We keep getting asked for a vacuum lifter for glass that hangs from a workshop hoist. The customers are glaziers and window makers who now carry panes with three or four people. One person should be able to pick a pane off a flat stack, stand it upright, turn it in its own plane to landscape, portrait or halfway for gable glass, and set it in a frame. It has to lift 400 kg flat and 300 kg upright. On building sites, where EN 13155 is stricter, 200 kg upright is enough. The everyday pane is 2,400 x 1,020 x 10 mm, 61 kg. Tilting that one shouldn't take more than 200 N at the hands, and once set it should hang within 5 degrees of level or plumb by itself.

It hangs on a 1 t chain hoist with a swivel hook of 20 mm round section. The bottom block is 92 mm thick over its axle. The hoist's pendant, 32 x 90 x 24 mm, needs a place to park. Headroom is short, so no more than 1 m from glass to hook with the pane flat. Upright, nothing may stand more than 350 mm off the glass, or it won't pass scaffolding. Keep the lifter under 80 kg so that two people can load it into a van.

No cable or air line down to it, and it must work an 8-hour shift on its own. It gets used in yards, so expect light rain. If power or one part of the suction fails, the pane stays up for at least 5 minutes and the operator hears about it. Nobody may drop a pane by knocking one control. We'd build 300 a year, and I want it built for 1,800 euros. How you make it and who supplies it is up to you.

---

**What the load asks of the suction**

1. **Two independent circuits.** One failure must not drop the pane, so either circuit alone must hold twice the flat load: 2 x 400 x 9.81 = 7.85 kN. I let the alarm guard -0.65 bar, so each circuit needs 7,850 / 65,000 = 0.121 m².

2. **Four pads, two to a circuit.** One pad per circuit would need a 392 mm lip and leave the pane balanced on one pad after a failure. Eight pads would double the hoses and leak points. Two diagonal pads need 277 mm each. I take 300 mm pads with a 292 mm lip: 0.067 m² x 65 kPa = 4.35 kN each.

3. **Upright, friction carries the pane.** At 0.5 on dry glass four pads hold 8.7 kN, 3.0 times 300 kg; one circuit holds 1.5 times. Where one circuit must hold twice the load, the limit is 220 kg. The rating plate gives all three loads.

4. **Pad spread.** Centres on 604 x 704 mm give 904 x 1,004 mm overall, as wide as a 1,020 mm pane allows. Each pad floats 7 mm on a spring, so all four seat together.

**Tilting without lifting the pane**

5. **Hand tilt on four links.** An actuator adds cost, mass and current. A single pivot must clear the yoke, whose top is 125 mm off the glass, so it would sit at about 150 mm. The centre of mass is at 42 mm. The 61 kg pane and about 61 kg of lifter below the pivot then ask 1,200 N x 0.108 m = 130 N m, or 310 N on the ring: too much. Instead a long link (172 mm) and a short link (89 mm) on each side move the hook round the load. The eye stands 778 mm from the centre of mass with the pane level and 780 mm upright. With bush friction I estimate 75 N m, or about 175 N on the ring.

6. **One latch hole for both ends.** The long links stand at 25 degrees to the post both level and upright, so one hole and one pair of M10 stop screws serve both.

7. **Link pins.** Upright, long and short links are only 5 degrees apart and work against each other. The long pair carries about 3.9 times the 3.5 kN hanging on it, or 6.9 kN a link. I size for 7 kN. The 20 mm yoke pins are overhung: 7,000 N x 7 mm / 785 mm³ = 62 MPa at the seat's mouth. A 9.5 mm cheek alone is too short a seat, so each has a 12.7 mm doubler.

8. **Eye.** With the pane level the arm leans 19 degrees, so the hook bends the eye across its plane: 1.5 kN x 97 mm / (2 x 785 mm³) = 93 MPa, about 100 with the pull. Hence 20 mm bar. Its opening is 60 x 87 mm.

**Turning the pane with everything aboard**

9. **Pump, battery and tanks turn with the frame**, so no hose or wire crosses the joint.

10. **Two 30208 taper roller bearings, back to back.** A plain bush would be cheaper but would let the pane rock. The hub's flange lies under the deck, so the load presses it home.

11. **Index pin.** Eight holes give a lock every 45 degrees. A 300 kg pane gripped 50 mm off centre gives 147 N m, or 1.2 kN at 122 mm radius. The 14 mm pin sees about 50 MPa in bending. The tilt latch uses the same pin and body.

12. **Ring handrail**, 840 mm on its centre line, so there is a grip at every angle.

**Keeping vacuum when something fails**

13. **Electric pump and 12 V, 18 Ah battery**; an ejector would need an air line. To restart, one pump head needs 68 kPa x 10 cm² x 2.5 mm = 0.17 N m, 0.21 with losses; the motor gives 0.25.

14. **A tank of about 1.7 litres and a check valve per circuit.** Power loss stops the pump and vents nothing. A 9 V cell sounds the alarm if the main supply fails.

15. **Release takes two actions per circuit:** press a catch, then slide the valve. Each circuit has its own valve.

**Making 300 a year for the money**

The cost aim rules out castings and powered axes. Only the pad rubber, at 1,200 a year, earns a mould.

- Frame, arm: S355 tube, sawn and welded. The 50 x 2.5 mm pad arms see 68 MPa with one circuit carrying 400 kg.
- Yoke, forks, links, deck: laser-cut S355. The pin bores of yoke and arm are reamed in line after welding.
- Hub, yoke boss: turned S355. Spindle and pins: turned 42CrMo4, hardened and ground where they run. Lock bodies: the same steel, not hardened.
- Ring, eye: bent tube and bar.
- Pads: NBR moulded on 6061 plates, with bent 5052 cheeks; aluminium saves mass.
- Tanks: rolled and laser-cut S235, welded gas-tight. Boxes: folded DC01. The battery box's floor vents lie 45 mm to one side of the strap; in line with it, one would break into a stud's hole.
- Manifolds: sawn and drilled 6061.
- Bought: bearings, bushes, seal, pump, battery, valves, filters, switches, lamps, fittings and hose.

**Hoses and leads**

Each pad hose has a coil to take the float. Hoses to the far pads cross through the hollow arms. Battery leads pass through the side tubes. Leads to both lids have slack for service.

**Assembly**

1. Weld frame, yoke, arm and tanks; finish bores; coat.
2. Build bearings and spindle into the hub; screw it under the deck.
3. Fit tanks and trays, then manifolds, valves, pump, board and battery; lay the hoses and leads inside the boxes and close the lids.
4. Pin the pads to their arms.
5. Screw the index pin into the yoke, key the yoke to the spindle and cap it.
6. Pin the links to the arm, lower it between the cheeks, and fit yoke pins, keepers and latch.
7. Run the hoses to pads and tanks, leak-test each circuit, proof-load flat and upright.

In service, the main fuse draws from the battery box's outer wall, and each pad comes off with two clevis pins and its hose.

**Check against the brief**

The changes asked for below aren't in the model yet. The wet grip, arm's reach, block guard, tilt damper, hand guards, buzzer's loudness and pricing all hold up its release.

- 400 kg flat: met by calculation, 2.2 times on one circuit.
- 300 kg upright: 3.0 times on both circuits at friction 0.5; friction to be tested. Wet glass holds less: there the pads still need 0.34 for twice 300 kg, though one circuit would then only just hold that pane, and 0.45 for twice 200 kg on one circuit. If a wet pull test shows less than 0.45, their tread or area must change.
- Building sites, 200 kg: 220 kg on the same friction; to be tested.
- Tilt force, 200 N: about 175 N estimated without the damper; to be tested with it. A 300 kg pane needs about 265 N at the edge of a 2 m pane.
- Within 5 degrees: met for a pane gripped within 50 mm of its middle. Upright, the eye is 61 mm off the glass and 780 mm up, so the lean stays under 4.5 degrees; level, it is about 1, plus up to 3.7 from the grip.
- Landscape, portrait, halfway: the turning is met; portrait is missed until the block guard is worked out.
- Hook: 400 + 69 = 469 kg hangs on the 1 t hoist. Met for landscape and halfway, where the pane's edge passes 510 and 721 mm up, under the hook at 750; missed for portrait. There the pane rises past the block, which must be turned flat to the glass, with the hoist's control lead on the side away from it; 61 - 46 = 15 mm then remains. Left free to swivel it can strike the glass, so a hinged guard on the arm must keep it flat; its fit in that gap has to be worked out, and how far the block may turn with the pane before the chain twists.
- Pendant: met, in a cup on the post with a 32.4 x 24.4 mm pocket.
- Glass to hook, 1 m: met, 810 mm.
- Depth, 350 mm: met, about 301 mm.
- One person, setting in a frame: not shown. The block leaves only 15 mm to the plane of the glass, so a wall standing further out over the frame stops it. The buyer must name the deepest reveal, and the arm's reach be worked out from it.
- Mass, 80 kg: about 69 kg by my tally of the pieces, without the damper and guards. To be weighed.
- No cable or air line: met, battery and pump ride on the frame.
- 8-hour shift: electronics take 0.3 A x 8 h = 2.4 Ah, leaving at most 4.5 hours of pumping at 3.5 A. To be tested.
- Light rain: to be tested. Vents are only in the floors, but the lids have no gaskets; if water gets in, they need them.
- Holding 5 minutes: to be tested. Alarm: while any pad holds, it sounds when either circuit is weaker than -0.65 bar or the supply fails, but the buzzer's loudness isn't specified yet and has to be set against yard noise. Two-action release: met, a catch and then a slide at each valve.
- 1,800 euros: not costed; every piece has to be priced before release. Hand tilt, laser-cut plate and a single mould serve it.

Weak spots: between level and upright only the operator's hands hold the tilt, so a heavy pane must be guided by its edge. A hydraulic damper from arm to yoke must slow a pane that is let go. Its drag may take only 200 - 175 = 25 N at the ring, too little for a plain damper, so its valve must close only when the pane outruns the hand; its size and place have to be worked out. The pads leave 8 mm at each edge of a 1,020 mm pane unless the frame is turned a quarter. Upright, the post clears the ring by 40 mm and the lids and knobs by about 25 mm: room for a finger, not a hand. Guards on the yoke must keep hands out of there, both as the post closes and as the frame turns, and stay within the 350 mm; their fit in the 25 mm has to be worked out.

design.py (build123d, millimetres) builds the pieces and their assembly, and ends with product, the parts list, where each made piece names the folder of its shop programs. Its other words: bodies: what moves as one, the first standing still; joins: how the copies of a body hold; joints: a tree, each at 0 in the pose drawn; stops: copies that meet at the end of a range; loops: pins that close a linkage; springs: their two ends; cables: drawn only; order: each copy with the way it comes from, and how far; show: about six seconds of the product at work; stands: false if it is held, hung or bolted down; mounted: what a wall, door or bench holds; carries: the load of its use; yearly: how many are made in a year; spec: the ratings, loads, sizes and flows of such a product; drives: what moves each axis; tools: tool points with their payload. Part 1 of 4:

FILE: design.py
"""Crane-hung vacuum glass lifter: four pads, two circuits, battery powered, tilted and turned by hand."""

import math

from build123d import *


# The lifter's own frame has its origin on the pane under the rotation axis, z along that axis and x along the tilt pins.
TILT = 26  # the pane's lean from level, as it hangs
PANE = (2400, 1020, 10)
HANG_Z = PANE[1] / 2 * math.sin(math.radians(TILT)) + PANE[2] * math.cos(math.radians(TILT))  # the pane's low edge is at floor level
MASS_Z = 42  # height of the centre of mass of lifter and pane, which hangs under the hook

# Stock sheet and plate
SHEET, TANK_WALL, TANK_T, TANK_FLOOR_T = 1.52, 1.9, 2.28, 3.42
PLATE_5, PLATE_6, PLATE_8, PLATE_10, PLATE_13, PLATE_16 = 4.76, 6.35, 7.94, 9.53, 12.7, 15.88
COAT = 0.08  # powder coat, on each face
G14, G14_PITCH = 13.16, 1.337  # G1/4 pipe thread, ISO 228; every port is made up with thread sealant
CLEAR = {3: 3.2, 4: 4.5, 5: 5.5, 6: 6.6, 8: 9}
PITCH = {3: 0.5, 4: 0.7, 5: 0.8, 6: 1, 8: 1.25, 10: 1.5, G14: G14_PITCH}
TAP_DRILL = {4: 3.3, 5: 4.2, 6: 5, 8: 6.8, 10: 8.5, G14: 11.8}
CLINCH_HOLE = {3: 4.2, 4: 5.4}

# Frame
TUBE, TUBE_WALL, TUBE_R = 50, 2.5, 5
FRAME_Z = 75
FRAME_LOW, FRAME_TOP = FRAME_Z - TUBE / 2, FRAME_Z + TUBE / 2
CORNER_X, CORNER_Y, SPLAY = 135, 185, 45  # where the tubes' centre lines meet, and the pad arms' angle
SIDE_HALF, END_HALF = (c - TUBE / 2 / math.cos(math.radians(SPLAY)) for c in (CORNER_Y, CORNER_X))
ARM_IN, ARM_OUT, PAD_REACH, HOSE_REACH = -70, 280, 236, 100  # along a pad arm, from the corner
GROMMET_HOLE, GROMMET_BORE, LEAD_Y, LEAD_Z = 14, 10, 90, 84  # ways for hoses and the battery leads
HOSE_CLIP_YS, HOSE_CLIP_X, HOSE_CLIP_T, INSERT_T = (-45, 45), 12, 1.2, 3  # clips on the side tubes, and inserts in the arms' inner ends
DECK_X, DECK_Y, DECK_R = 292, 360, 30
INDEX_R, INDEX_HOLES = 122, 8  # the rotation locks every 45 degrees
RING_R, RING_Z, RING_D, RING_WALL, RING_ARC = 420, 146, 25, 1.5, 359.9
POST_FOOT, POST_HEAD = 32, 22
POST_REACH = math.sqrt(RING_R**2 - (CORNER_Y - CORNER_X) ** 2 / 2) - (CORNER_X + CORNER_Y) / math.sqrt(2)
CARRIER_L, CARRIER_W, CARRIER_Y, CARRIER_HOLES, CARRIER_LAP = 198, 30, 124, (75, 180), 38

# Rotation joint
HUB_D, HUB_FLANGE, HUB_FLANGE_T, HUB_ABOVE, HUB_BELOW, HUB_SHOULDER, HUB_PCD, HUB_BOLTS = 96, 138, 12, 7.5, 80, 70, 120, 8
BEARING_BORE, BEARING_OD, BEARING_T, BEARING_B, BEARING_CUP = 40, 80, 19.75, 18, 16  # ISO 355 taper roller bearing 30208
CONE_LOW, CONE_HIGH = 37, 97  # backs of the two inner rings
HUB_SEAT, JOURNAL = 79.96, 40.02  # P7 and m6
SEAL_D, SEAL_W = 60, 8  # DIN 3760 lip seal 60 x 80 x 8
SPINDLE_LOW, SPINDLE_TOP, SPINDLE_COLLAR, SPINDLE_SPIGOT = 25, 146, 50, 39.95
NUT_THREAD, NUT_PITCH, NUT_ROOT, NUT_THREAD_L, NUT_RELIEF, NUT_D, NUT_FACE, NUT_H = 40, 1.5, 37.6, 11.5, 3, 58, 50, 9  # DIN 981 KM8 nut
TAB_T, TAB_OUTER, TAB_BENT, TAB_W, TAB_DEPTH, TAB_SLOT_L, JOURNAL_LEAD_IN = 1.25, 62, 25, 6.35, 3, 14, 0.5  # DIN 5406 MB8 washer
KEY_W, KEY_H, KEY_L, KEY_Z, KEY_SHAFT, KEY_HUB = 12, 8, 28, 129, 5, 3.3  # DIN 6885 key
CAP_D, CAP_SCREW_X, CAP_TAP, CAP_DRILL = 56, 10, 17, 21

# Yoke
YOKE_Z, YOKE_W, YOKE_FRONT, YOKE_BACK, YOKE_TAIL_R = 112, 140, 70, -76, 22  # its tail passes the boxes with 25 mm for a finger
YOKE_TOP = YOKE_Z + PLATE_13
BOSS_D, BOSS_PILOT, BOSS_LOW, BOSS_TOP = 58, 54, 111.5, 147
CHEEK_FRONT, CHEEK_BACK, CHEEK_CHIN, CHEEK_HEEL, CHEEK_R, CHEEK_THROAT = 58, -62, 124, 12, 22, 30
CHEEK_T, DOUBLER_T, DOUBLER_W = PLATE_10, PLATE_13, 32  # a cheek and its doubler together seat the yoke pins

# Tilt: on each side a long and a short link join the arm to the yoke. They swing the hook round the load's centre at a nearly
# even distance
FRONT_PIN, BACK_PIN = (170, 215), (76, 252)
TOP_PIN, FOOT_PIN = (-10, 130), (0, -48)  # y and z on the arm
LONG_LINK, LONG_LINK_W, SHORT_LINK, SHORT_LINK_W, LINK_GAP = 172, 40, 89, 36, 2
# The long links' angle from the post. It is least at both ends of the tilt, so one latch hole and one stop serve both
SWING, SWING_LOCKED, OVERTRAVEL = 56.5, 25, 0.4  # as it hangs; level and upright; how far the stop lies past the lock
LATCH_R, STOP_HEAD, STOP_THREAD = 50, 16, 10

# Lock pins, one for each joint
LOCK_D, LOCK_HOLE, LOCK_PLAY, LOCK_OUT, LOCK_LIFT = 14, 15, 0.05, 14, 13  # the holes leave room for welding and paint
LOCK_THREAD, LOCK_PITCH, LOCK_ROOT, LOCK_NOSE, LOCK_RELIEF, LOCK_AF, LOCK_HEX, LOCK_H = 24, 1.5, 21.8, 9.5, 2.65, 30, 18.5, 35.5
LOCK_GUIDE, LOCK_REAMED, LOCK_ROOM, LOCK_STEP, LOCK_STEM, LOCK_STEM_HOLE = 16, 32, 13.5, 9.5, 8, 8.2
KNOB_THREAD_L, KNOB_RELIEF, KNOB_ROOT = 10, 2, 4.6  # M6
LOCK_SPRING = dict(wire=1.1, outer=12.4, active_coils=6, free_length=32, fitted_length=26)
LOCK_BORE_L = LOCK_GUIDE + LOCK_SPRING["fitted_length"]

# Lifting arm, measured from the middle of the post's foot
POST, POST_WALL, POST_R = 60, 3, 6
STUB_Z, STUB_END, END_PLATE = 475, 108, 58
EYE_D, EYE_Y, EYE_LOW, EYE_BEND_Z = 20, 98, 449, 562
EYE_R = (POST + EYE_D) / 2
FORK_BACK, FORK_FRONT, FORK_TOP, FORK_NOSE, FORK_EYE_R = -28, 48, 152, (88, 124), 20
LINK_X = POST / 2 + PLATE_10 + LINK_GAP
CHEEK_X = LINK_X + PLATE_10 + LINK_GAP
PIVOT_D, PIVOT_PLAY, PIVOT_LEAD_IN, PIN_CHAMFER, POST_HOLE_ROOM = 20, 0.03, 21.5, 0.8, 2  # f7 pins
BUSH_OD, BUSH_L, BUSH_FLANGE, BUSH_WALL = 23, 11.5, 30, 1.5  # ISO 3547 composite bush, in an H7 hole
CIRCLIP_T, CIRCLIP_GROOVE, CIRCLIP_SLOT, SHIM = 1.2, 19, 1.3, (20.1, 28, 1)  # DIN 471 circlip and DIN 988 shim
TOP_PIN_L, TOP_GROOVE_X, FOOT_PIN_L, FOOT_GROOVE_X = 114, 53.5, 103, 29  # the grooves' middles
YOKE_PIN_IN, YOKE_PIN_OUT, KEEPER_SLOT_W, KEEPER_DEPTH = 34, 10, 5.2, 4  # from the doubler's outer face
YOKE_SPAN = math.dist(FRONT_PIN, BACK_PIN)
KEEPER_L, KEEPER_W, KEEPER_SCREW_PITCH = round(YOKE_SPAN - PIVOT_D + 2 * KEEPER_DEPTH - 0.6, 1), 24, 44
LATCH_HELD = round(LOCK_NOSE + LOCK_OUT - PLATE_10 - LINK_GAP, 2)  # the fork plate holds the latch back
LATCH_SPRING = dict(LOCK_SPRING, fitted_length=round(LOCK_SPRING["fitted_length"] - LATCH_HELD, 2))
CLIP_Y, CLIP_ZS, HOLDER_Z = -6, (365, 435), 175  # the hoist's control lead runs down the far side

# Pads
PAD_D, PAD_PLATE_D, PAD_BOSS_D, PAD_PLATE_Z, PAD_RIM_T, PAD_CONE_T, PAD_COVER = 300, 260, 176, 10, 5, 12, 3.5
PAD_TOP = PAD_PLATE_Z + PLATE_16
LIP_PROUD = 2.5  # the lip stands below the ribs and meets the pane first
RIB_H, RIB_ROOT, RIB_TIP, RIB_FIRST, RIB_PITCH, RIBS, CHANNELS, CHANNEL_W = 4, 6, 4, 19.5, 12.5, 9, 8, 5
PAD_PORT_Y, SCREEN_D, SCREEN_SEAT, PORT_CLEAR = 57, 16, 15.5, 20
PAD_SCREW_R, PAD_SCREW_ANGLES, PAD_TAP, PAD_DRILL = 75, (48, 90, 132), 11, 12.6
PAD_SCREWS = [(PAD_SCREW_R * math.cos(math.radians(a)), PAD_SCREW_R * math.sin(math.radians(a))) for a in PAD_SCREW_ANGLES]
SADDLE_GAP, SADDLE_L, SADDLE_TOP_L, SADDLE_H, SADDLE_R, SADDLE_BEND = 51.2, 150, 92, 72, 86, 9.5
CLEVIS_D, CLEVIS_X, CLEVIS_HOLE, CLEVIS_SLOT, PAD_FLOAT = 12, 25, 12.3, 12.8, 7
SEAT_D, SEAT_DEPTH = 30, 3
PAD_SPRING = dict(wire=2.5, outer=28, active_coils=3, free_length=35, fitted_length=round(FRAME_LOW - PAD_TOP + SEAT_DEPTH, 2))

# Reserve tanks
TANK_X, TANK_Y, TANK_R, TANK_H, TANK_AT, TANK_LAND, TANK_SEAM = 170, 135, 35, 88, 282, 4, 0.4
TANK_BOLT_X, TONGUE_W, TONGUE_EDGE, TANK_BOSS_D, TANK_BOSS_L = 50, 130, 15, 20, 16
WELL_D, WELL_BORE, WELL_H, WELL_FLOOR, WELL_PROUD = 58, 51, 36, 12, 2  # the gauge's case stands out far enough to be gripped
TANK_CLIP_AT, TANK_EAR = (97, 40), (60, 22)  # an ear on the floor carries a hose clip
SOCKET_D, SOCKET_PILOT, SOCKET_OUT, SOCKET_IN = 24, 20, 8, 4
HOSE_D, HOSE_Z = 8, 108  # polyurethane tube 8 x 5, for push-in fittings

# Control box and battery box
BOX_X, BOX_Y, BOX_AT = 189, 300, 265.5
CONTROL_Z, CONTROL_H, BATTERY_Z, BATTERY_H = FRAME_LOW, 80.5, 64, 98.5
LIP_W, EAR_W, EAR_L, LID_SCREW_X, LID_SCREW_IN, SKIRT, SKIRT_GAP, WALL_DROP, CORNER_GAP = 9, 20, 36, 76, 12, 14, 0.3, 0.8, 0.2
VENT_L, VENT_W, VENT_PITCH, BATTERY_VENTS_AT = 36, 4, 12, (-45, -90)  # in the floors only, which never face the rain, and clear of the strap's studs
LID_SCREWS = [(i * LID_SCREW_X, j * (BOX_Y / 2 - LID_SCREW_IN)) for i in (-1, 1) for j in (-1, 1)]
CONTROL_BOLTS = [(CORNER_X + TUBE / 2 - CARRIER_LAP + x - BOX_AT, j * CARRIER_Y) for x in CARRIER_HOLES for j in (-1, 1)]
BATTERY_BOLTS = [(BOX_AT - CORNER_X - TUBE / 2 - x, j * CARRIER_Y) for x in CARRIER_HOLES for j in (-1, 1)]
PANEL_HOLE, FUSE_HOLE, SWITCH_CUT, METER_HOLE, INDICATOR_CUT = 22.3, 12.3, 36, 46, (60, 44)
LAMP_X, LAMP_YS, SWITCH_X, SWITCH_YS, FUSE_AT, RATING_AT, RATING = 59, (-90, -30, 30, 90), -41, (10, 66), (-30, 112), (-20, -50), (72, 56)
METER_AT, INDICATOR_AT, MAIN_AT, RATING_T = (-56, -86), (-27, 36), (-36, 124), 0.76
# What the boxes hold
BLOCK, BLOCK_L, BLOCK_X, BLOCK_TANK, BLOCK_VALVE, BLOCK_MID, BLOCK_SCREW_Z, GALLERY_D = 30, 80, 19, -14, 26, 5, 10, 6
PORT_TAP, PORT_DRILL, GALLERY_L, SMALL_TAP, SMALL_DRILL, SENSOR_DRILL, VALVE_CLEAR, FITTING_CLEAR = 10.5, 16, 66, 8, 10, 14, 24, 21
SENSOR_WAY, LOAD_SWITCH_ATS, CELL_AT, UNIT_SCREW_Y = (20, 16), ((84.5, -60), (84.5, 75)), (-74, 58), 10
UNIT_SCREWS = [(x, y + j * UNIT_SCREW_Y) for x, y in (*LOAD_SWITCH_ATS, CELL_AT) for j in (-1, 1)]
PUMP_AT, PUMP_FEET, BUFFER_H = (-5, -58), [(i * 42, j * 36) for i in (-1, 1) for j in (-1, 1)], 10
BOARD, BOARD_AT, BOARD_EDGE, BOARD_LIFT = (130, 84, 1.6), (12, 58), 5, 8
BOARD_HOLES = [(i * (BOARD[0] / 2 - BOARD_EDGE), j * (BOARD[1] / 2 - BOARD_EDGE)) for i in (-1, 0, 1) for j in (-1, 1)]
PLUGS = {"Power": (2, 3.96, 8.5, 9.4), "Lamp": (2, 2.5, 5.75, 7), "Sensor": (3, 2.5, 5.75, 7)}  # JST VH and XH: pins, pitch, width, height
HEADER_HOLES = {"Power": 1.7, "Lamp": 1, "Sensor": 0.95}
HEADERS = {"J1": (-46, 33, "Power"), "J2": (-28, 33, "Power"), "J3": (-14, -32, "Power"), "J4": (14, -34, "Lamp"), "J5": (-46, -34, "Sensor"),
           "J6": (-56, -8, "Sensor"), "J7": (32, -34, "Lamp"), "J8": (52, -20, "Lamp"), "J9": (52, 22, "Lamp"), "J10": (52, 0, "Lamp"), "J11": (30, 33, "Lamp"),
           "J12": (45, -34, "Lamp"), "J13": (43, 33, "Lamp"), "J14": (-58, -22, "Lamp")}  # first pin, and kind
BATTERY, BATTERY_Y, POLE_X, POLE_Z = (181, 167, 77), 21, 78, 64
STRAP_W, STRAP_FOOT, STRAP_SCREW, CUSHION_L, CUSHION_T, CUSHION_GAP = 30, 24, 14, 150, 3.5, 2.5
STRAP_HALF = BATTERY[1] / 2 + 0.5 + SHEET
MAIN_FUSE_AT, CHARGE_AT = (-96, 30), (-20, 40)  # along and up the outer wall, below the ring; along and up the end wall

UP, DOWN = (Align.CENTER, Align.CENTER, Align.MIN), (Align.CENTER, Align.CENTER, Align.MAX)
CUT = Mode.SUBTRACT


def polar(r, degrees):
    return r * math.cos(math.radians(degrees)), r * math.sin(math.radians(degrees))


def heading(vector):
    return math.degrees(math.atan2(vector.Y, vector.X))


def half_section(points):
    """The sketch of a turned piece, from (radius, z) corners."""
    with BuildSketch(Plane.XZ) as sketch:
        with BuildLine():
            Polyline(*points, close=True)
        make_face()
    return sketch.sketch


def tube_section(plane, size, wall, r):
    with BuildSketch(plane) as sketch:
        RectangleRounded(size, size, r)
        RectangleRounded(size - 2 * wall, size - 2 * wall, r - wall, mode=CUT)
    return sketch.sketch


def folded(plane, points, t, r):
    """The section of a bent sheet, from the corners of its middle line."""
    with BuildLine() as middle:
        FilletPolyline(*points, radius=r + t / 2)
    with BuildSketch(plane) as sketch:
        for side in (Side.LEFT, Side.RIGHT):
            add(Face(middle.wire().offset_2d(t / 2, side=side)))
    return sketch.sketch


def drilled(d, depth):
    """A blind hole with its drill's point, down from the present locations."""
    Cylinder(d / 2, depth, align=DOWN, mode=CUT)
    with Locations((0, 0, -depth)):
        Cone(0, d / 2, d / 2 / math.tan(math.radians(59)), align=DOWN, mode=CUT)


def tapped(d, depth, drill_depth):
    drilled(TAP_DRILL[d], drill_depth)
    Cylinder(d / 2, depth, align=DOWN, mode=CUT)


def hexagon(af, low, high):
    with BuildSketch(Plane.XY.offset(low)) as sketch:
        RegularPolygon(af / 2, 6, major_radius=False)
    extrude(sketch.sketch, amount=high - low)


# ---------------------------------------------------------------- frame


def make_pad_arm():
    with BuildPart() as arm:
        extrude(tube_section(Plane.YZ.offset(ARM_IN), TUBE, TUBE_WALL, TUBE_R), amount=ARM_OUT - ARM_IN)
        with BuildSketch(Plane.XZ):
            with Locations((PAD_REACH - CLEVIS_X, 0), (PAD_REACH + CLEVIS_X, 0)):
                Circle(CLEVIS_HOLE / 2)
        extrude(amount=TUBE, both=True, mode=CUT)
        with BuildSketch(Plane.XZ):
            with Locations((HOSE_REACH, 0)):
                Circle(GROMMET_HOLE / 2)
        extrude(amount=-TUBE, mode=CUT)
    return arm.part


def mitred_tube(half):
    """A frame tube along x whose ends butt on the flanks of two pad arms; +y is outward."""
    with BuildPart() as tube:
        extrude(tube_section(Plane.YZ, TUBE, TUBE_WALL, TUBE_R), amount=half + TUBE, both=True)
        for side in (-1, 1):
            split(bisect_by=Plane((side * half, 0, 0), z_dir=(-side, 1, 0)))
    return tube.part


def make_side_tube():
    with BuildPart() as tube:
        add(mitred_tube(SIDE_HALF))
        with BuildSketch(Plane.XZ):
            with Locations((-LEAD_Y, LEAD_Z - FRAME_Z)):
                Circle(GROMMET_HOLE / 2)
        extrude(amount=TUBE, both=True, mode=CUT)
        with BuildSketch(Plane.XZ):  # M4 for the hose clips
            with Locations(*[(x, 0) for x in HOSE_CLIP_YS]):
                Circle(4 / 2)
        extrude(amount=TUBE, mode=CUT)
    return tube.part


def make_end_tube():
    with BuildPart() as tube:
        add(mitred_tube(END_HALF))
        with GridLocations(2 * TANK_BOLT_X, 0, 2, 1):
            Cylinder(TANK_BOSS_D / 2, TUBE, align=DOWN, mode=CUT)
    return tube.part


def make_tank_boss():
    """Welded flush into the end tube's lower wall, so that a tank's screw clamps solid steel."""
    with BuildPart() as boss:
        Cylinder((TANK_BOSS_D - 0.1) / 2, TANK_BOSS_L, align=UP)
        chamfer(boss.edges().group_by(Axis.Z)[0], TUBE_WALL)  # takes the weld, which is dressed flush
        Hole(8 / 2)  # M8
    return boss.part


HUB_SCREWS = [polar(HUB_PCD / 2, 360 / HUB_BOLTS * (k + 0.5)) for k in range(HUB_BOLTS)]
TANK_BOLTS = [(i * TANK_BOLT_X, j * CORNER_Y) for j in (-1, 1) for i in (-1, 1)]
INDEX_PLACES = [polar(INDEX_R, 360 / INDEX_HOLES * k) for k in range(INDEX_HOLES)]


def make_deck_plate():
    with BuildPart() as deck:
        with BuildSketch():
            RectangleRounded(DECK_X, DECK_Y, DECK_R)
            Circle(HUB_D / 2 + 0.2, mode=CUT)
        extrude(amount=PLATE_8)
        with Locations(*INDEX_PLACES):
            Hole(LOCK_HOLE / 2)
        with Locations(*HUB_SCREWS):
            Hole(8 / 2)  # M8
    return deck.part


def make_ring():
    with BuildPart() as ring:
        with BuildSketch(Plane.XZ):
            with Locations((RING_R, 0)):
                Circle(RING_D / 2)
                Circle(RING_D / 2 - RING_WALL, mode=CUT)
        revolve(axis=Axis.Z, revolution_arc=RING_ARC)  # the gap takes the butt weld
    return ring.part


def make_ring_post():
    rise = RING_Z - FRAME_TOP
    with BuildPart() as post:
        with BuildSketch():
            Polygon((-POST_FOOT / 2, 0), (POST_FOOT / 2, 0), (POST_HEAD / 2, rise - 9), (-POST_HEAD / 2, rise - 9), align=None)
            with Locations((0, rise)):
                Circle(RING_D / 2, mode=CUT)
        extrude(amount=PLATE_8)
    return post.part


def make_box_carrier():
    with BuildPart() as carrier:
        with BuildSketch() as bar:
            Rectangle(CARRIER_L, CARRIER_W, align=(Align.MIN, Align.CENTER))
            fillet(bar.vertices().group_by(Axis.X)[-1], 8)
        extrude(amount=PLATE_8)
        with Locations(*[(x, 0) for x in CARRIER_HOLES]):
            Hole(6 / 2)  # M6
    return carrier.part


# ---------------------------------------------------------------- rotation joint

CUP_LOW, CUP_HIGH = CONE_LOW + BEARING_T - FRAME_TOP, CONE_HIGH - BEARING_T - FRAME_TOP  # the hub's two shoulders


def make_hub():
    with BuildPart() as hub:
        with Locations((0, 0, HUB_ABOVE)):
            Cylinder(HUB_D / 2, HUB_ABOVE + HUB_BELOW, align=DOWN)
        Cylinder(HUB_FLANGE / 2, HUB_FLANGE_T, align=DOWN)
        Hole(HUB_SHOULDER / 2)
        with Locations((0, 0, CUP_HIGH)):
            Cylinder(HUB_SEAT / 2, HUB_BELOW, align=UP, mode=CUT)
        with Locations((0, 0, CUP_LOW)):
            Cylinder(HUB_SEAT / 2, HUB_BELOW, align=DOWN, mode=CUT)
        rims = hub.edges().filter_by(GeomType.CIRCLE)
        chamfer(rims.group_by(Axis.Z)[0] + rims.group_by(Axis.Z)[-1] + rims.group_by(SortBy.RADIUS)[-1], 1)
        with Locations(*HUB_SCREWS):
            Hole(CLEAR[8] / 2)
    return hub.part


def make_spindle():
    seat, collar, land, top = NUT_THREAD_L + NUT_RELIEF, CONE_HIGH - SPINDLE_LOW, BOSS_LOW - SPINDLE_LOW, SPINDLE_TOP - SPINDLE_LOW
    nut, root, journal, seal, spigot = NUT_THREAD / 2, NUT_ROOT / 2, JOURNAL / 2, SEAL_D / 2, SPINDLE_SPIGOT / 2
    with BuildPart() as spindle:
        revolve(half_section([(0, 0), (nut - 1.5, 0), (nut, 1.5), (nut, NUT_THREAD_L), (root, NUT_THREAD_L), (root, seat), (journal - JOURNAL_LEAD_IN, seat),
                              (journal, seat + JOURNAL_LEAD_IN), (journal, collar), (SPINDLE_COLLAR / 2, collar), (SPINDLE_COLLAR / 2, collar + 2), (seal, collar + 2), (seal, land - 3),
                              (seal - 1.2, land), (spigot, land), (spigot, top - 1), (spigot - 1, top), (0, top)]), Axis.Z)
        with BuildSketch(Plane.XZ.offset(KEY_SHAFT - BEARING_BORE / 2)):
            with Locations((0, KEY_Z - SPINDLE_LOW)):
                SlotOverall(KEY_L, KEY_W, rotation=90)
        extrude(amount=-2 * KEY_SHAFT, mode=CUT)
        with BuildSketch(Plane.XZ.offset(TAB_DEPTH - nut)):  # for the tab washer
            SlotOverall(2 * TAB_SLOT_L, TAB_W, rotation=90)
        extrude(amount=-2 * TAB_DEPTH, mode=CUT)
        with Locations((-CAP_SCREW_X, 0, top), (CAP_SCREW_X, 0, top)):
            tapped(8, CAP_TAP, CAP_DRILL)
    return spindle.part


def make_spindle_cap():
    with BuildPart() as cap:
        Cylinder(CAP_D / 2, PLATE_13, align=UP)
        with GridLocations(2 * CAP_SCREW_X, 0, 2, 1):
            Hole(CLEAR[8] / 2)
    return cap.part


# ---------------------------------------------------------------- yoke and locks


def make_yoke_base():
    with BuildPart() as base:
        with BuildSketch() as plan:
            Polygon((-YOKE_W / 2, YOKE_FRONT), (-YOKE_W / 2, YOKE_BACK), (-YOKE_TAIL_R, -INDEX_R - YOKE_TAIL_R), (YOKE_TAIL_R, -INDEX_R - YOKE_TAIL_R),
                    (YOKE_W / 2, YOKE_BACK), (YOKE_W / 2, YOKE_FRONT), align=None)
            fillet(plan.vertices(), 12)
            Circle(BOSS_PILOT / 2 + 0.15, mode=CUT)
        extrude(amount=PLATE_13)
        with Locations((0, -INDEX_R)):
            Hole(LOCK_THREAD / 2)
    return base.part


def make_yoke_boss():
    step, top, bore = YOKE_TOP - BOSS_LOW, BOSS_TOP - BOSS_LOW, BEARING_BORE / 2
    with BuildPart() as boss:
        revolve(half_section([(bore + 1, 0), (BOSS_PILOT / 2 - 0.5, 0), (BOSS_PILOT / 2, 0.5), (BOSS_PILOT / 2, step), (BOSS_D / 2, step), (BOSS_D / 2, top - 1),
                              (BOSS_D / 2 - 1, top), (bore + 1, top), (bore, top - 1), (bore, 1)]), Axis.Z)
        Box(bore + KEY_HUB, KEY_W, top, align=(Align.MIN, Align.CENTER, Align.MIN), mode=CUT)
    return boss.part


YOKE_MIDDLE = (Vector(FRONT_PIN) + Vector(BACK_PIN)) / 2
YOKE_LINE = (Vector(FRONT_PIN) - Vector(BACK_PIN)).normalized()
KEEPER_SCREWS = [YOKE_MIDDLE + YOKE_LINE * (side * KEEPER_SCREW_PITCH / 2) for side in (-1, 1)]


def pin_holes(places, thickness):
    """Reamed, with a lead-in on both faces."""
    with Locations(*places), Locations(Rot(180, 0, 0), (0, 0, thickness)):
        CounterSinkHole(PIVOT_D / 2, PIVOT_LEAD_IN / 2, counter_sink_angle=90)


def make_yoke_cheek():
    """Lies flat, in the lifter's y and z. The boxes pass under its nose."""
    heel, chin, top = (CHEEK_BACK, YOKE_TOP + CHEEK_HEEL), FRONT_PIN[1] - CHEEK_R, heading(YOKE_LINE) + 90
    knee = (0, YOKE_TOP + 3 * CHEEK_HEEL)
    rise = Vector(BACK_PIN) - Vector(knee)
    flank = heading(rise) + math.degrees(math.asin(CHEEK_R / rise.length)) + 90
    with BuildPart() as cheek:
        with BuildSketch() as outline:
            with BuildLine():
                nose, crown = CenterArc(FRONT_PIN, CHEEK_R, -90, top + 90), CenterArc(BACK_PIN, CHEEK_R, top, flank - top)
                Line(nose @ 1, crown @ 0)
                Polyline(crown @ 1, knee, heel, (CHEEK_BACK, YOKE_TOP), (CHEEK_FRONT, YOKE_TOP), (CHEEK_CHIN, chin), nose @ 0)
            make_face()
            fillet([outline.vertices().sort_by_distance((*corner, 0))[0] for corner in (knee, (CHEEK_CHIN, chin))], CHEEK_THROAT)
        extrude(amount=CHEEK_T)
        pin_holes((FRONT_PIN, BACK_PIN), CHEEK_T)
        with Locations(*KEEPER_SCREWS):
            Hole(6 / 2)  # M6
    return cheek.part


DOUBLER_PINS, DOUBLER_SCREWS = ([(side * pitch / 2, 0) for side in (-1, 1)] for pitch in (YOKE_SPAN, KEEPER_SCREW_PITCH))


def make_cheek_doubler():
    """Welded all round on a cheek's outer face, as the boss of its two overhung pins."""
    with BuildPart() as doubler:
        with BuildSketch():
            SlotCenterToCenter(YOKE_SPAN, DOUBLER_W)
        extrude(amount=DOUBLER_T)
        pin_holes(DOUBLER_PINS, DOUBLER_T)
        with Locations(*DOUBLER_SCREWS):
            Hole(6 / 2)  # M6
    return doubler.part


def make_lock_body():
    thread, root = LOCK_THREAD / 2, LOCK_ROOT / 2
    with BuildPart() as body:
        hexagon(LOCK_AF, 0, LOCK_H)
        revolve(half_section([(0, 0), (LOCK_AF, 0), (LOCK_AF, LOCK_HEX), (LOCK_AF / 2 - 1, LOCK_HEX), (LOCK_AF / 2 - 1, LOCK_H - 1.5), (LOCK_AF / 2 - 2.5, LOCK_H), (0, LOCK_H)]),
                Axis.Z, mode=Mode.INTERSECT)
        revolve(half_section([(0, 0), (root, 0), (root, -LOCK_RELIEF), (thread, -LOCK_RELIEF), (thread, 1.2 - LOCK_NOSE), (thread - 1.2, -LOCK_NOSE), (0, -LOCK_NOSE)]), Axis.Z)
        with Locations((0, 0, -LOCK_NOSE)):
            Cylinder(LOCK_ROOM / 2, LOCK_BORE_L, align=UP, mode=CUT)
            Cylinder(LOCK_D / 2, LOCK_REAMED, align=UP, mode=CUT)
            Cone(LOCK_D / 2 + 0.5, LOCK_D / 2, 0.5, align=UP, mode=CUT)
        Hole(LOCK_STEM_HOLE / 2)
    return body.part


LOCK_SHOULDER = LOCK_OUT + LOCK_GUIDE  # from the pin's tip: the spring's seat, the stop, and the knob's seat
LOCK_STOP, LOCK_KNOB = LOCK_OUT + LOCK_BORE_L - LOCK_LIFT, LOCK_OUT + LOCK_NOSE + LOCK_H


def make_lock_pin():
    r, root, end = (LOCK_D - LOCK_PLAY) / 2, KNOB_ROOT / 2, LOCK_KNOB + KNOB_THREAD_L
    with BuildPart() as pin:
        revolve(half_section([(0, 0), (r - 1, 0), (r, 1), (r, LOCK_SHOULDER), (LOCK_STEP / 2, LOCK_SHOULDER), (LOCK_STEP / 2, LOCK_STOP), (LOCK_STEM / 2, LOCK_STOP),
                              (LOCK_STEM / 2, LOCK_KNOB), (root, LOCK_KNOB), (root, LOCK_KNOB + KNOB_RELIEF), (6 / 2, LOCK_KNOB + KNOB_RELIEF), (6 / 2, end - 0.7), (root, end), (0, end)]),
                Axis.Z)
    return pin.part


def coil_spring(wire, outer, fitted_length, **_):
    with BuildPart() as spring:
        Cylinder(outer / 2, fitted_length, align=UP)
        Hole(outer / 2 - wire)
    return spring.part


def make_index_spring():
    return coil_spring(**LOCK_SPRING)


def make_latch_spring():
    return coil_spring(**LATCH_SPRING)


# ---------------------------------------------------------------- lifting arm and tilt linkage

LATCH_HOLE = Vector(TOP_PIN) + polar(LATCH_R, SWING_LOCKED - 90)
STOP_HOLE = Vector(TOP_PIN) + Vector(LATCH_R, -(LONG_LINK_W + STOP_HEAD) / 2).rotate(Axis.Z, SWING_LOCKED - OVERTRAVEL - 90)
POST_HOLES = [(Vector(TOP_PIN), PIVOT_D + POST_HOLE_ROOM), (STOP_HOLE, STOP_THREAD + POST_HOLE_ROOM)]  # through both walls
POST_LATCH_HOLE = LOCK_HOLE + POST_HOLE_ROOM


def make_arm_post():
    with BuildPart() as post:
        extrude(tube_section(Plane.XY, POST, POST_WALL, POST_R), amount=STUB_Z + POST)
        split(bisect_by=Plane((0, 0, STUB_Z), z_dir=(0, -1, -1)))
        with BuildSketch(Plane.YZ):
            for at, d in POST_HOLES:
                with Locations(at):
                    Circle(d / 2)
        extrude(amount=POST, both=True, mode=CUT)
        with BuildSketch(Plane.YZ):
            with Locations(LATCH_HOLE):
                Circle(POST_LATCH_HOLE / 2)
            with Locations(*[(CLIP_Y, z) for z in (*CLIP_ZS, HOLDER_Z)]):  # M4 for the lead's clips and the pendant's holder
                Circle(4 / 2)
        extrude(amount=-POST, mode=CUT)
    return post.part


def make_arm_stub():
    with BuildPart() as stub:
        extrude(tube_section(Plane.YZ.offset(-POST), POST, POST_WALL, POST_R), amount=STUB_END + POST)
        split(bisect_by=Plane((0, 0, 0), z_dir=(1, 0, 1)))
    return stub.part


def make_stub_plate():
    with BuildPart() as plate:
        with BuildSketch():
            RectangleRounded(END_PLATE, END_PLATE, POST_R - 1)
        extrude(amount=TANK_T)
    return plate.part


def make_lifting_eye():
    leg = EYE_BEND_Z - EYE_LOW
    with BuildPart() as eye:
        with BuildLine(Plane.XZ) as path:
            Line((-EYE_R, 0), (-EYE_R, leg))
            ThreePointArc((-EYE_R, leg), (0, leg + EYE_R), (EYE_R, leg))
            Line((EYE_R, leg), (EYE_R, 0))
        with BuildSketch():
            with Locations((-EYE_R, 0)):
                Circle(EYE_D / 2)
        sweep(path=path.line)
    return eye.part


def make_fork_plate():
    """Lies flat, in the arm's y and z. The latch rides on its nose between the two ends of the tilt."""
    with BuildPart() as fork:
        with BuildSketch() as outline:
            with BuildLine():
                eye = CenterArc(FOOT_PIN, FORK_EYE_R, -170, 156)
                Polyline(eye @ 1, (POST / 2, 0), (POST / 2, FORK_NOSE[0] - FORK_FRONT + POST / 2), (FORK_FRONT, FORK_NOSE[0]), (FORK_FRONT, FORK_NOSE[1]),
                         (TOP_PIN[0] + FORK_EYE_R, FORK_TOP), (FORK_BACK, FORK_TOP), (FORK_BACK, 0), eye @ 0)
            make_face()
            fillet(outline.vertices().filter_by_position(Axis.Y, 1, FORK_TOP), 10)
        extrude(amount=PLATE_10)
        pin_holes((TOP_PIN, FOOT_PIN), PLATE_10)
        with Locations(LATCH_HOLE):
            Hole(LOCK_HOLE / 2)
        with Locations(STOP_HOLE):
            Hole(STOP_THREAD / 2)
    return fork.part


def link(length, width):
    """The arm's end is on the origin and has its bush's flange on z = 0; at the yoke's end the flange is on top."""
    with BuildPart() as bar:
        with BuildSketch(), Locations((length / 2, 0)):
            SlotCenterToCenter(length, width)
        extrude(amount=PLATE_10)
        with Locations(Rot(180, 0, 0), (length, 0, PLATE_10)):
            CounterSinkHole(BUSH_OD / 2, BUSH_OD / 2 + BUSH_WALL, counter_sink_angle=90)
    return bar.part


def make_short_link():
    return link(SHORT_LINK, SHORT_LINK_W)


def make_long_link():
    return link(LONG_LINK, LONG_LINK_W)


def make_latch_link():
    with BuildPart() as bar:
        add(make_long_link())
        with Locations((LATCH_R, 0)):
            Hole(LOCK_THREAD / 2)
    return bar.part


def grooved_pin(length, groove_at):
    with BuildPart() as pin:
        Cylinder((PIVOT_D - PIVOT_PLAY) / 2, length)
        chamfer(pin.edges().filter_by(GeomType.CIRCLE), PIN_CHAMFER)
        with BuildSketch(Plane.XZ), Locations((CIRCLIP_GROOVE / 2, -groove_at), (CIRCLIP_GROOVE / 2, groove_at)):
            Rectangle(PIVOT_D, CIRCLIP_SLOT, align=(Align.MIN, Align.CENTER))
        revolve(axis=Axis.Z, mode=CUT)
    return pin.part


def make_tilt_pin():
    """Through the post; its circlips lie outside the long links."""
    return grooved_pin(TOP_PIN_L, TOP_GROOVE_X)


def make_foot_pin():
    """Its ends pass between the cheeks, so its circlips lie inside the fork plates."""
    return grooved_pin(FOOT_PIN_L, FOOT_GROOVE_X)


def make_yoke_pin():
    """Stands in through a cheek and its doubler, whose outer face is x = 0."""
    with BuildPart() as pin:
        with BuildSketch(Plane.YZ.offset(-YOKE_PIN_IN)):
            Circle((PIVOT_D - PIVOT_PLAY) / 2)
        extrude(amount=YOKE_PIN_IN + YOKE_PIN_OUT)
        chamfer(pin.edges().filter_by(GeomType.CIRCLE), PIN_CHAMFER)
        with Locations((PLATE_5 / 2, 0, PIVOT_D / 2 - KEEPER_DEPTH)):
            Box(KEEPER_SLOT_W, PIVOT_D, PIVOT_D, align=UP, mode=CUT)
    return pin.part


def make_keeper_plate():
    """Its two ends lie in the slots of a cheek's two pins."""
    with BuildPart() as keeper:
        with BuildSketch():
            RectangleRounded(KEEPER_L, KEEPER_W, 3)
        extrude(amount=PLATE_5)
        with GridLocations(KEEPER_SCREW_PITCH, 0, 2, 1):
            Hole(CLEAR[6] / 2)
    return keeper.part


# ---------------------------------------------------------------- pads

PAD_HOLES = [(side * x, side * y) for side in (1, -1) for x, y in PAD_SCREWS]
PAD_BACK = [(PAD_PLATE_D / 2, PAD_RIM_T), (PAD_BOSS_D / 2, PAD_CONE_T)]  # the plate's conical back


def make_pad_plate():
    with BuildPart() as plate:
        revolve(half_section([(0, 0), (PAD_PLATE_D / 2, 0), *PAD_BACK, (PAD_BOSS_D / 2, PLATE_16), (0, PLATE_16)]), Axis.Z)
        with Locations((0, 0, PLATE_16)):
            Cylinder(SEAT_D / 2, SEAT_DEPTH, align=DOWN, mode=CUT)
        with Locations(*[(x, y, PLATE_16) for x, y in PAD_HOLES]):
            tapped(6, PAD_TAP, PAD_DRILL)
        with Locations((0, PAD_PORT_Y)):
            Hole(G14 / 2)
    return plate.part


def make_pad_rubber():
    """As moulded. The pane bends the lip back by a fifth of its height and then bears on the ribs."""
    lip, rim = PAD_D / 2, PAD_PLATE_D / 2
    back = [(r, PAD_PLATE_Z + z) for r, z in PAD_BACK]
    cover = [(r, z + PAD_COVER) for r, z in back]
    ribs = [(RIB_FIRST + k * RIB_PITCH + side * w / 2, z) for k in range(RIBS) for side, w, z in ((-1, RIB_ROOT, RIB_H), (-1, RIB_TIP, 0), (1, RIB_TIP, 0), (1, RIB_ROOT, RIB_H))]
    with BuildPart() as rubber:
        revolve(half_section([(0, RIB_H), *ribs, (rim, RIB_H), (rim + 5, 5), (lip - 4, -LIP_PROUD), (lip, -LIP_PROUD), (lip, 2 - LIP_PROUD), (rim + 6, 12), (rim + 4, 16.5),
                              *cover, *back[::-1], (rim, PAD_PLATE_Z), (0, PAD_PLATE_Z)]), Axis.Z)
        with PolarLocations(0, CHANNELS // 2, angular_range=180):
            Box(PAD_PLATE_D - 4, CHANNEL_W, RIB_H, align=UP, mode=CUT)
        with Locations((0, PAD_PORT_Y)):
            Cylinder(SCREEN_SEAT / 2, PAD_PLATE_Z, align=UP, mode=CUT)
    return rubber.part


SADDLE_PIN_Z = FRAME_Z - PAD_TOP


def make_pad_cheek():
    """One of the two angles that hang a pad on its arm; the origin is on the middle of the pad's back."""
    middle, flat = SADDLE_GAP / 2 + PLATE_6 / 2, SADDLE_GAP / 2 + PLATE_6 + SADDLE_BEND
    with BuildPart() as cheek:
        extrude(folded(Plane.YZ, [(SADDLE_R + 1, PLATE_6 / 2), (middle, PLATE_6 / 2), (middle, SADDLE_H)], PLATE_6, SADDLE_BEND), amount=SADDLE_L / 2, both=True)
        with BuildSketch():
            Circle(SADDLE_R)
            Rectangle(SADDLE_L, 2 * flat)
        extrude(amount=SADDLE_H, mode=Mode.INTERSECT)
        with BuildSketch(Plane.XZ) as side:
            Polygon((-SADDLE_L / 2, 0), (SADDLE_L / 2, 0), (SADDLE_L / 2, 28), (SADDLE_TOP_L / 2, SADDLE_H), (-SADDLE_TOP_L / 2, SADDLE_H), (-SADDLE_L / 2, 28), align=None)
            fillet(side.vertices().group_by(Axis.Y)[-1], 10)
            with Locations(*[(x, SADDLE_PIN_Z - PAD_FLOAT / 2) for x in (-CLEVIS_X, CLEVIS_X)]):
                SlotOverall(PAD_FLOAT + CLEVIS_D, CLEVIS_SLOT, rotation=90, mode=CUT)
        extrude(amount=-SADDLE_L, mode=Mode.INTERSECT)
        with Locations(*PAD_SCREWS):
            Hole(CLEAR[6] / 2)
        with Locations((0, PAD_PORT_Y)):
            Hole(PORT_CLEAR / 2)
    return cheek.part


def make_pad_spring():
    return coil_spring(**PAD_SPRING)


# ---------------------------------------------------------------- reserve tanks


def make_tank_shell():
    with BuildPart() as shell:
        with BuildSketch():
            RectangleRounded(TANK_X, TANK_Y, TANK_R)
            RectangleRounded(TANK_X - 2 * TANK_WALL, TANK_Y - 2 * TANK_WALL, TANK_R - TANK_WALL, mode=CUT)
            Rectangle(TANK_X, TANK_SEAM, align=(Align.MAX, Align.CENTER), mode=CUT)  # the gap takes the seam weld
        extrude(amount=TANK_H)
        with BuildSketch(Plane.YZ):
            with Locations((0, HOSE_Z - FRAME_LOW)):
                Circle(SOCKET_PILOT / 2 + 0.15)
        extrude(amount=TANK_X, mode=CUT)
    return shell.part


TANK_CLIP_SCREW = (TANK_CLIP_AT[0] + HOSE_CLIP_X, TANK_CLIP_AT[1])


def make_tank_floor():
    bolt_y = CORNER_Y - TANK_AT
    with BuildPart() as floor:
        with BuildSketch():
            RectangleRounded(TANK_X + 2 * TANK_LAND, TANK_Y + 2 * TANK_LAND, TANK_R + TANK_LAND)
            with Locations((0, bolt_y - TONGUE_EDGE)):
                RectangleRounded(TONGUE_W, TANK_Y, 10, align=(Align.CENTER, Align.MIN))
            with Locations((TANK_CLIP_SCREW[0] + TANK_EAR[1] / 2, TANK_CLIP_SCREW[1])):
                RectangleRounded(*TANK_EAR, 6, align=(Align.MAX, Align.CENTER))
        extrude(amount=TANK_FLOOR_T)
        with Locations(TANK_CLIP_SCREW):
            Hole(4 / 2)  # M4
        with Locations((-TANK_BOLT_X, bolt_y), (TANK_BOLT_X, bolt_y)):
            Hole(CLEAR[8] / 2)
    return floor.part


def make_tank_top():
    with BuildPart() as top:
        with BuildSketch():
            RectangleRounded(TANK_X - 2, TANK_Y - 2, TANK_R - 1)
            Circle(WELL_D / 2 + 0.15, mode=CUT)
        extrude(amount=TANK_T)
    return top.part


def make_gauge_well():
    with BuildPart() as well:
        Cylinder(WELL_D / 2, WELL_H, align=UP)
        chamfer(well.edges().filter_by(GeomType.CIRCLE), 0.8)
        with Locations((0, 0, WELL_FLOOR)):
            Cylinder(WELL_BORE / 2, WELL_H, align=UP, mode=CUT)
        Hole(G14 / 2)
    return well.part


def make_tank_socket():
    with BuildPart() as socket:
        Cylinder(SOCKET_D / 2, SOCKET_OUT, align=UP)
        Cylinder(SOCKET_PILOT / 2, SOCKET_IN, align=DOWN)
        chamfer(socket.edges().group_by(Axis.Z)[0], 0.5)
        Hole(G14 / 2)
    return socket.part


# ---------------------------------------------------------------- boxes


def tray(height):
    """Floor, four walls, and a lip on each end wall with two ears for the lid's screws."""
    x, y, m, bend = (BOX_X - SHEET) / 2, (BOX_Y - SHEET) / 2, SHEET / 2, 2 * SHEET
    top, relief, inside = height - WALL_DROP, bend + 1, BOX_X / 2 - SHEET - CORNER_GAP
    with BuildPart() as box:
        extrude(folded(Plane.XZ, [(-x, top), (-x, m), (x, m), (x, top)], SHEET, SHEET), amount=BOX_Y / 2 - bend, both=True)
        extrude(folded(Plane.YZ, [(-y, relief), (-y, m), (y, m), (y, relief)], SHEET, SHEET), amount=BOX_X / 2 - bend, both=True)
        for side in (-1, 1):
            extrude(folded(Plane.YZ, [(side * y, relief), (side * y, height - m), (side * (BOX_Y / 2 - EAR_W), height - m)], SHEET, SHEET), amount=inside, both=True)
            with Locations((side * x, 0, relief)):
                Box(SHEET, BOX_Y, top - relief, align=UP)
        with Locations((0, 0, height - bend)):
            Box(2 * (inside - EAR_L), BOX_Y - 2 * LIP_W, bend, align=UP, mode=CUT)
        with Locations(*[(a, b, height) for a, b in LID_SCREWS]):
            Cylinder(CLINCH_HOLE[4] / 2, bend, align=DOWN, mode=CUT)
    return box.part


def vents(rows):
    with GridLocations(0, VENT_PITCH, 1, rows):
        SlotOverall(VENT_L, VENT_W)


def make_control_tray():
    with BuildPart() as box:
        add(tray(CONTROL_H))
        with BuildSketch():
            with Locations(*CONTROL_BOLTS):
                Circle(CLEAR[6] / 2)
            with Locations(PUMP_AT), Locations(*PUMP_FEET):
                Circle(CLEAR[4] / 2)
            with Locations(*UNIT_SCREWS):
                Circle(CLEAR[4] / 2)
            with Locations(BOARD_AT), Locations(*BOARD_HOLES):
                Circle(CLINCH_HOLE[3] / 2)
            with Locations(PUMP_AT):
                vents(5)
        extrude(amount=SHEET, mode=CUT)
        with BuildSketch(Plane.XZ), Locations((BLOCK_X, HOSE_Z - CONTROL_Z)):
            with Locations((BLOCK_VALVE, 0)):
                Circle(VALVE_CLEAR / 2)
            with Locations((BLOCK_TANK, 0)):
                Circle(FITTING_CLEAR / 2)
            with Locations((BLOCK_MID, -BLOCK_SCREW_Z), (BLOCK_MID, BLOCK_SCREW_Z)):
                Circle(CLEAR[4] / 2)
        extrude(amount=BOX_Y, both=True, mode=CUT)
        with BuildSketch(Plane.XZ), Locations(SENSOR_WAY):
            Circle(GROMMET_HOLE / 2)
        extrude(amount=BOX_Y, both=True, mode=CUT)
        with BuildSketch(Plane.YZ):
            with Locations((LEAD_Y, LEAD_Z - CONTROL_Z)):
                Circle(GROMMET_HOLE / 2)
        extrude(amount=-BOX_X, mode=CUT)
    return box.part


STRAP_SCREWS = [(0, BATTERY_Y + side * (STRAP_HALF + STRAP_SCREW)) for side in (-1, 1)]


def make_battery_tray():
    with BuildPart() as box:
        add(tray(BATTERY_H))
        with BuildSketch():
            with Locations(*BATTERY_BOLTS):
                Circle(CLEAR[6] / 2)
            with Locations(*STRAP_SCREWS):
                Circle(5 / 2)
            with Locations(BATTERY_VENTS_AT):  # lets the battery's gas out
                vents(3)
        extrude(amount=SHEET, mode=CUT)
        with BuildSketch(Plane.XZ), Locations(CHARGE_AT):
            Circle(FUSE_HOLE / 2)
        extrude(amount=BOX_Y, mode=CUT)
        with BuildSketch(Plane.YZ), Locations((-LEAD_Y, LEAD_Z - BATTERY_Z)):
            Circle(GROMMET_HOLE / 2)
        extrude(amount=BOX_X, mode=CUT)
        with BuildSketch(Plane.YZ), Locations(MAIN_FUSE_AT):
            Circle(FUSE_HOLE / 2)
        extrude(amount=-BOX_X, mode=CUT)
    return box.part


def lid():
    x, m = (BOX_X + SHEET) / 2 + SKIRT_GAP, SHEET / 2
    with BuildPart() as cover:
        extrude(folded(Plane.XZ, [(-x, -SKIRT), (-x, m), (x, m), (x, -SKIRT)], SHEET, SHEET), amount=BOX_Y / 2, both=True)
        with Locations(*LID_SCREWS):
            Hole(CLEAR[4] / 2 + 0.25)
    return cover.part


def make_control_lid():
    with BuildPart() as cover:
        add(lid())
        with BuildSketch():
            with Locations(*[(LAMP_X, y) for y in LAMP_YS]):
                Circle(PANEL_HOLE / 2)  # IEC 60947 22 mm fittings
            with Locations(*[(SWITCH_X, y) for y in SWITCH_YS]):
                RectangleRounded(SWITCH_CUT, SWITCH_CUT, 1)
            with Locations(FUSE_AT):
                Circle(FUSE_HOLE / 2)
        extrude(amount=SHEET, mode=CUT)
    return cover.part


def make_battery_lid():
    with BuildPart() as cover:
        add(lid())
        with BuildSketch():
            with Locations(METER_AT):
                Circle(METER_HOLE / 2)
            with Locations(INDICATOR_AT):
                RectangleRounded(*INDICATOR_CUT, 1)
            with Locations(MAIN_AT):
                Circle(PANEL_HOLE / 2)
        extrude(amount=SHEET, mode=CUT)
    return cover.part


def make_rating_plate():
    with BuildPart() as plate:
        with BuildSketch():
            RectangleRounded(*RATING, 3)
        extrude(amount=RATING_T)
    return plate.part


def make_battery_strap():
    m, y, top = SHEET / 2, STRAP_HALF - SHEET / 2, BATTERY[2] + CUSHION_GAP + SHEET / 2
    with BuildPart() as strap:
        extrude(folded(Plane.YZ, [(-STRAP_HALF - STRAP_FOOT, m), (-y, m), (-y, top), (y, top), (y, m), (STRAP_HALF + STRAP_FOOT, m)], SHEET, SHEET), amount=STRAP_W / 2, both=True)
        with GridLocations(0, 2 * (STRAP_HALF + STRAP_SCREW), 1, 2):
            Hole(CLEAR[5] / 2)
    return strap.part


def make_battery_cushion():
    with BuildPart() as cushion:
        Box(STRAP_W, CUSHION_L, CUSHION_T, align=UP)
    return cushion.part


def make_manifold():
    """One gallery joins the check valve, the tank, the pump's switch and the slide valve; z = 0 lies on the box's wall."""
    with BuildPart() as block:
        Box(BLOCK_L, BLOCK, BLOCK, align=DOWN)
        with Locations((BLOCK_TANK, 0), (BLOCK_VALVE, 0)):
            tapped(G14, PORT_TAP, PORT_DRILL)
        with Locations((BLOCK_MID, -BLOCK_SCREW_Z), (BLOCK_MID, BLOCK_SCREW_Z)):
            tapped(4, SMALL_TAP, SMALL_DRILL)
        with Locations(Location((-BLOCK_L / 2, 0, -BLOCK / 2), (0, -90, 0))):
            tapped(G14, PORT_TAP, PORT_DRILL)
            drilled(GALLERY_D, GALLERY_L)
        with Locations(Location((BLOCK_L / 2, 0, -BLOCK / 2), (0, 90, 0))):
            tapped(5, SMALL_TAP, SENSOR_DRILL)
    return block.part


def make_relay_board():
    with BuildPart() as board:
        with BuildSketch():
            Rectangle(*BOARD[:2])
            with Locations(*BOARD_HOLES):
                Circle(CLEAR[3] / 2, mode=CUT)
            for x, y, kind in HEADERS.values():
                pins, pitch = PLUGS[kind][:2]
                with Locations([(x + pin * pitch, y) for pin in range(pins)]):
                    Circle(HEADER_HOLES[kind] / 2, mode=CUT)
        extrude(amount=BOARD[2])
    return board.part

# ---------------------------------------------------------------- bought: fasteners


def screw(d, length, head, high, key, button=False):
    with BuildPart() as part:
        Cylinder(head / 2, high, align=UP)
        fillet(part.edges().group_by(Axis.Z)[-1], 0.8 * high if button else 0.1 * d)
        Cylinder(d / 2, length, align=DOWN)
        chamfer(part.edges().group_by(Axis.Z)[0], 0.12 * d)
        with BuildSketch(Plane.XY.offset(high)):
            RegularPolygon(key / 2, 6, major_radius=False)
        extrude(amount=-0.55 * high, mode=CUT)
    return part.part


def make_cap_screw(d, length):  # ISO 4762
    head, key = {3: (5.5, 2.5), 6: (10, 5), 8: (13, 6), 10: (16, 8)}[d]
    return screw(d, length, head, d, key)


def make_button_screw(d, length):  # ISO 7380
    head, key = {4: (7.6, 2.5), 6: (10.5, 4)}[d]
    return screw(d, length, head, 0.55 * d, key, button=True)


def make_nut(d, af, high):
    with BuildPart() as nut:
        hexagon(af, 0, high)
        Hole(d / 2)
    return nut.part


def make_lock_nut(d, af, body, high):  # ISO 10511
    with BuildPart() as nut:
        hexagon(af, 0, body)
        Cylinder(0.47 * af, high, align=UP)
        chamfer(nut.edges().group_by(Axis.Z)[-1], 0.5)
        Hole(d / 2)
    return nut.part


WEDGE_WASHERS = {6: (6.5, 10.8, 1.8), 8: (8.7, 13.5, 2.5)}  # DIN 25201-4 pairs: bore, outside, thickness


def make_washer(bore, outer, t):
    with BuildPart() as washer:
        Cylinder(outer / 2, t, align=UP)
        Hole(bore / 2)
    return washer.part


def make_clinch_nut():
    with BuildPart() as nut:
        Cylinder(7.9 / 2, 2, align=UP)
        Cylinder(CLINCH_HOLE[4] / 2, 0.9, align=DOWN)
        Hole(4 / 2)
    return nut.part


def make_clinch_stud(d):
    with BuildPart() as stud:
        Cylinder(d / 2, 12, align=UP)
        chamfer(stud.edges().group_by(Axis.Z)[-1], 0.12 * d)
    return stud.part


def make_port_plug():  # ISO 4026
    with BuildPart() as plug:
        Cylinder(5 / 2, 5, align=DOWN)
        chamfer(plug.edges().group_by(Axis.Z)[0], 0.6)
        with BuildSketch():
            RegularPolygon(2.5 / 2, 6, major_radius=False)
        extrude(amount=-1.95, mode=CUT)
    return plug.part


def make_circlip():
    """Sprung into its groove, with its gap at -y."""
    inner, lug, back, gap = CIRCLIP_GROOVE / 2, 4, 2.6, 3.6
    with BuildPart() as ring:
        with BuildSketch():
            with Locations((0, 0.2 * back)):
                Circle(inner + 0.8 * back)
            Rectangle(gap + 2 * lug, inner + lug, align=(Align.CENTER, Align.MAX))
            Circle(inner + lug, mode=Mode.INTERSECT)
            Circle(inner, mode=CUT)
            Rectangle(gap, inner + lug, align=(Align.CENTER, Align.MAX), mode=CUT)
            with PolarLocations(inner + lug / 2, 2, -109, 38, endpoint=True):  # for the pliers
                Circle(1, mode=CUT)
        extrude(amount=CIRCLIP_T / 2, both=True)
    return ring.part


CLEVIS_L, CLEVIS_CROSS = 75, 68.1  # ISO 2341 B


def make_clevis_pin():
    with BuildPart() as pin:
        Cylinder(10, 4, align=UP)
        Cylinder(CLEVIS_D / 2, CLEVIS_L, align=DOWN)
        chamfer(pin.edges().group_by(Axis.Z)[0] + pin.edges().group_by(Axis.Z)[-1], 1.5)
        with Locations(Location((0, 0, -CLEVIS_CROSS), (90, 0, 0))):
            Hole(3.2 / 2)
    return pin.part


def make_r_clip():
    """DIN 11024; its straight leg lies along x in the clevis pin's cross hole."""
    wire, grip = 2.5, CLEVIS_D / 2 + 1.3
    with BuildPart() as clip:
        with BuildLine() as path:
            bow = CenterArc((0, 0), grip, 40, 100)
            neck = JernArc(bow @ 1, bow % 1, 5, -125)
            loop = JernArc(neck @ 1, neck % 1, (neck @ 1).Y / (1 - (neck % 1).X), 255)
            Line(loop @ 1, (17, 0))
        with BuildSketch(Plane.YZ.offset(17)):
            Circle(wire / 2)
        sweep(path=path.line)
    return clip.part


def make_key():
    with BuildPart() as key:
        with BuildSketch():
            SlotOverall(KEY_L, KEY_W)
        extrude(amount=KEY_H)
    return key.part


def make_slotted_nut():
    bore, rim, face = NUT_THREAD / 2, NUT_D / 2, NUT_FACE / 2
    with BuildPart() as nut:
        revolve(half_section([(bore, 0), (rim, 0), (rim, NUT_H - (rim - face) * math.tan(math.radians(30))), (face, NUT_H), (bore, NUT_H)]), Axis.Z)
        with PolarLocations(rim, 4):
            Box(5, 6, NUT_H, align=UP, mode=CUT)
    return nut.part


def make_tab_washer():
    """Its outer tabs lean away from the bearing, and one is bent on into the nut."""
    bore, ring, tips = NUT_THREAD / 2 + 0.05, NUT_FACE / 2, TAB_OUTER / 2
    drop = (tips - ring) * math.tan(math.radians(TAB_BENT))
    with BuildPart() as washer:
        revolve(half_section([(bore, 0), (ring, 0), (tips, -drop), (tips, TAB_T - drop), (ring, TAB_T), (bore, TAB_T)]), Axis.Z)
        with PolarLocations(ring + 0.5, 13, 90 + 180 / 13):
            Box(tips, 7.6, NUT_H, align=(Align.MIN, Align.CENTER, Align.CENTER), mode=CUT)
        with Locations((0, bore)):
            Box(5.8, 2 * TAB_DEPTH - 0.8, TAB_T, align=UP)
        with Locations((0, NUT_D / 2 - 1.5, -0.8)):
            Box(4.6, TAB_T, 5, align=DOWN)
    return washer.part


def make_hose_clip():
    """A P-clip, closed; the hose runs along y over the origin, and the screw stands at +x."""
    t, end = HOSE_CLIP_T, HOSE_CLIP_X + 5
    with BuildPart() as clip:
        with BuildSketch(Plane.XZ):
            Rectangle(end, 2 * t, align=(Align.MIN, Align.MIN))
            with Locations((0, HOSE_D / 2 + t)):
                Circle(HOSE_D / 2 + t)
                Circle(HOSE_D / 2, mode=CUT)
        extrude(amount=5, both=True)
        with Locations((HOSE_CLIP_X, 0)):
            Hole(CLEAR[4] / 2)
    return clip.part


def make_tube_insert():
    """Its rim lies on the tube's end, z = 0."""
    inside = TUBE - 2 * TUBE_WALL
    with BuildPart() as insert:
        with BuildSketch():
            RectangleRounded(TUBE - 2, TUBE - 2, TUBE_R - 1)
        extrude(amount=INSERT_T)
        with BuildSketch():
            RectangleRounded(inside + 0.04, inside + 0.04, TUBE_R - TUBE_WALL)
            RectangleRounded(inside - 4, inside - 4, 1, mode=CUT)
        extrude(amount=-12)
        with Locations((0, 0, INSERT_T)):
            CounterSinkHole(GROMMET_BORE / 2, GROMMET_BORE / 2 + 1.5)
    return insert.part


def make_grommet(panel):
    with BuildPart() as grommet:
        Cylinder(GROMMET_HOLE / 2 + 2, 2, align=UP)
        fillet(grommet.edges().group_by(Axis.Z)[-1], 1)
        Cylinder(GROMMET_HOLE / 2, panel, align=DOWN)
        with Locations((0, 0, -panel)):  # the lip that is pushed through
            Cone(GROMMET_HOLE / 2 - 0.5, GROMMET_HOLE / 2 + 0.8, 2.5, align=DOWN)
        Hole(GROMMET_BORE / 2)
    return grommet.part


def make_ball_knob():  # DIN 319 C25
    with BuildPart() as ball:
        with Locations((0, 0, 10)):
            Sphere(12.5)
        split(bisect_by=Plane.XY)
        Cylinder(6 / 2, KNOB_THREAD_L + 2, align=UP, mode=CUT)
    return ball.part


# ---------------------------------------------------------------- bought: bearings and seals

ROLLERS, ROLLER_D, RACE_ANGLE, ROLLER_LEAN, RACE_APEX, ROLLER_REACH = 17, 9.4, 13.856, 11.992, -131.026, 144.387  # 30208


def make_bearing_cup():
    slope = math.tan(math.radians(RACE_ANGLE))
    with BuildPart() as ring:
        Cylinder(BEARING_OD / 2, BEARING_CUP, align=UP)
        fillet(ring.edges().filter_by(GeomType.CIRCLE).sort_by(Axis.Z)[0], 1.5)
        Cone(0.04 - RACE_APEX * slope, 0.04 + (BEARING_CUP - RACE_APEX) * slope, BEARING_CUP, align=UP, mode=CUT)
    return ring.part
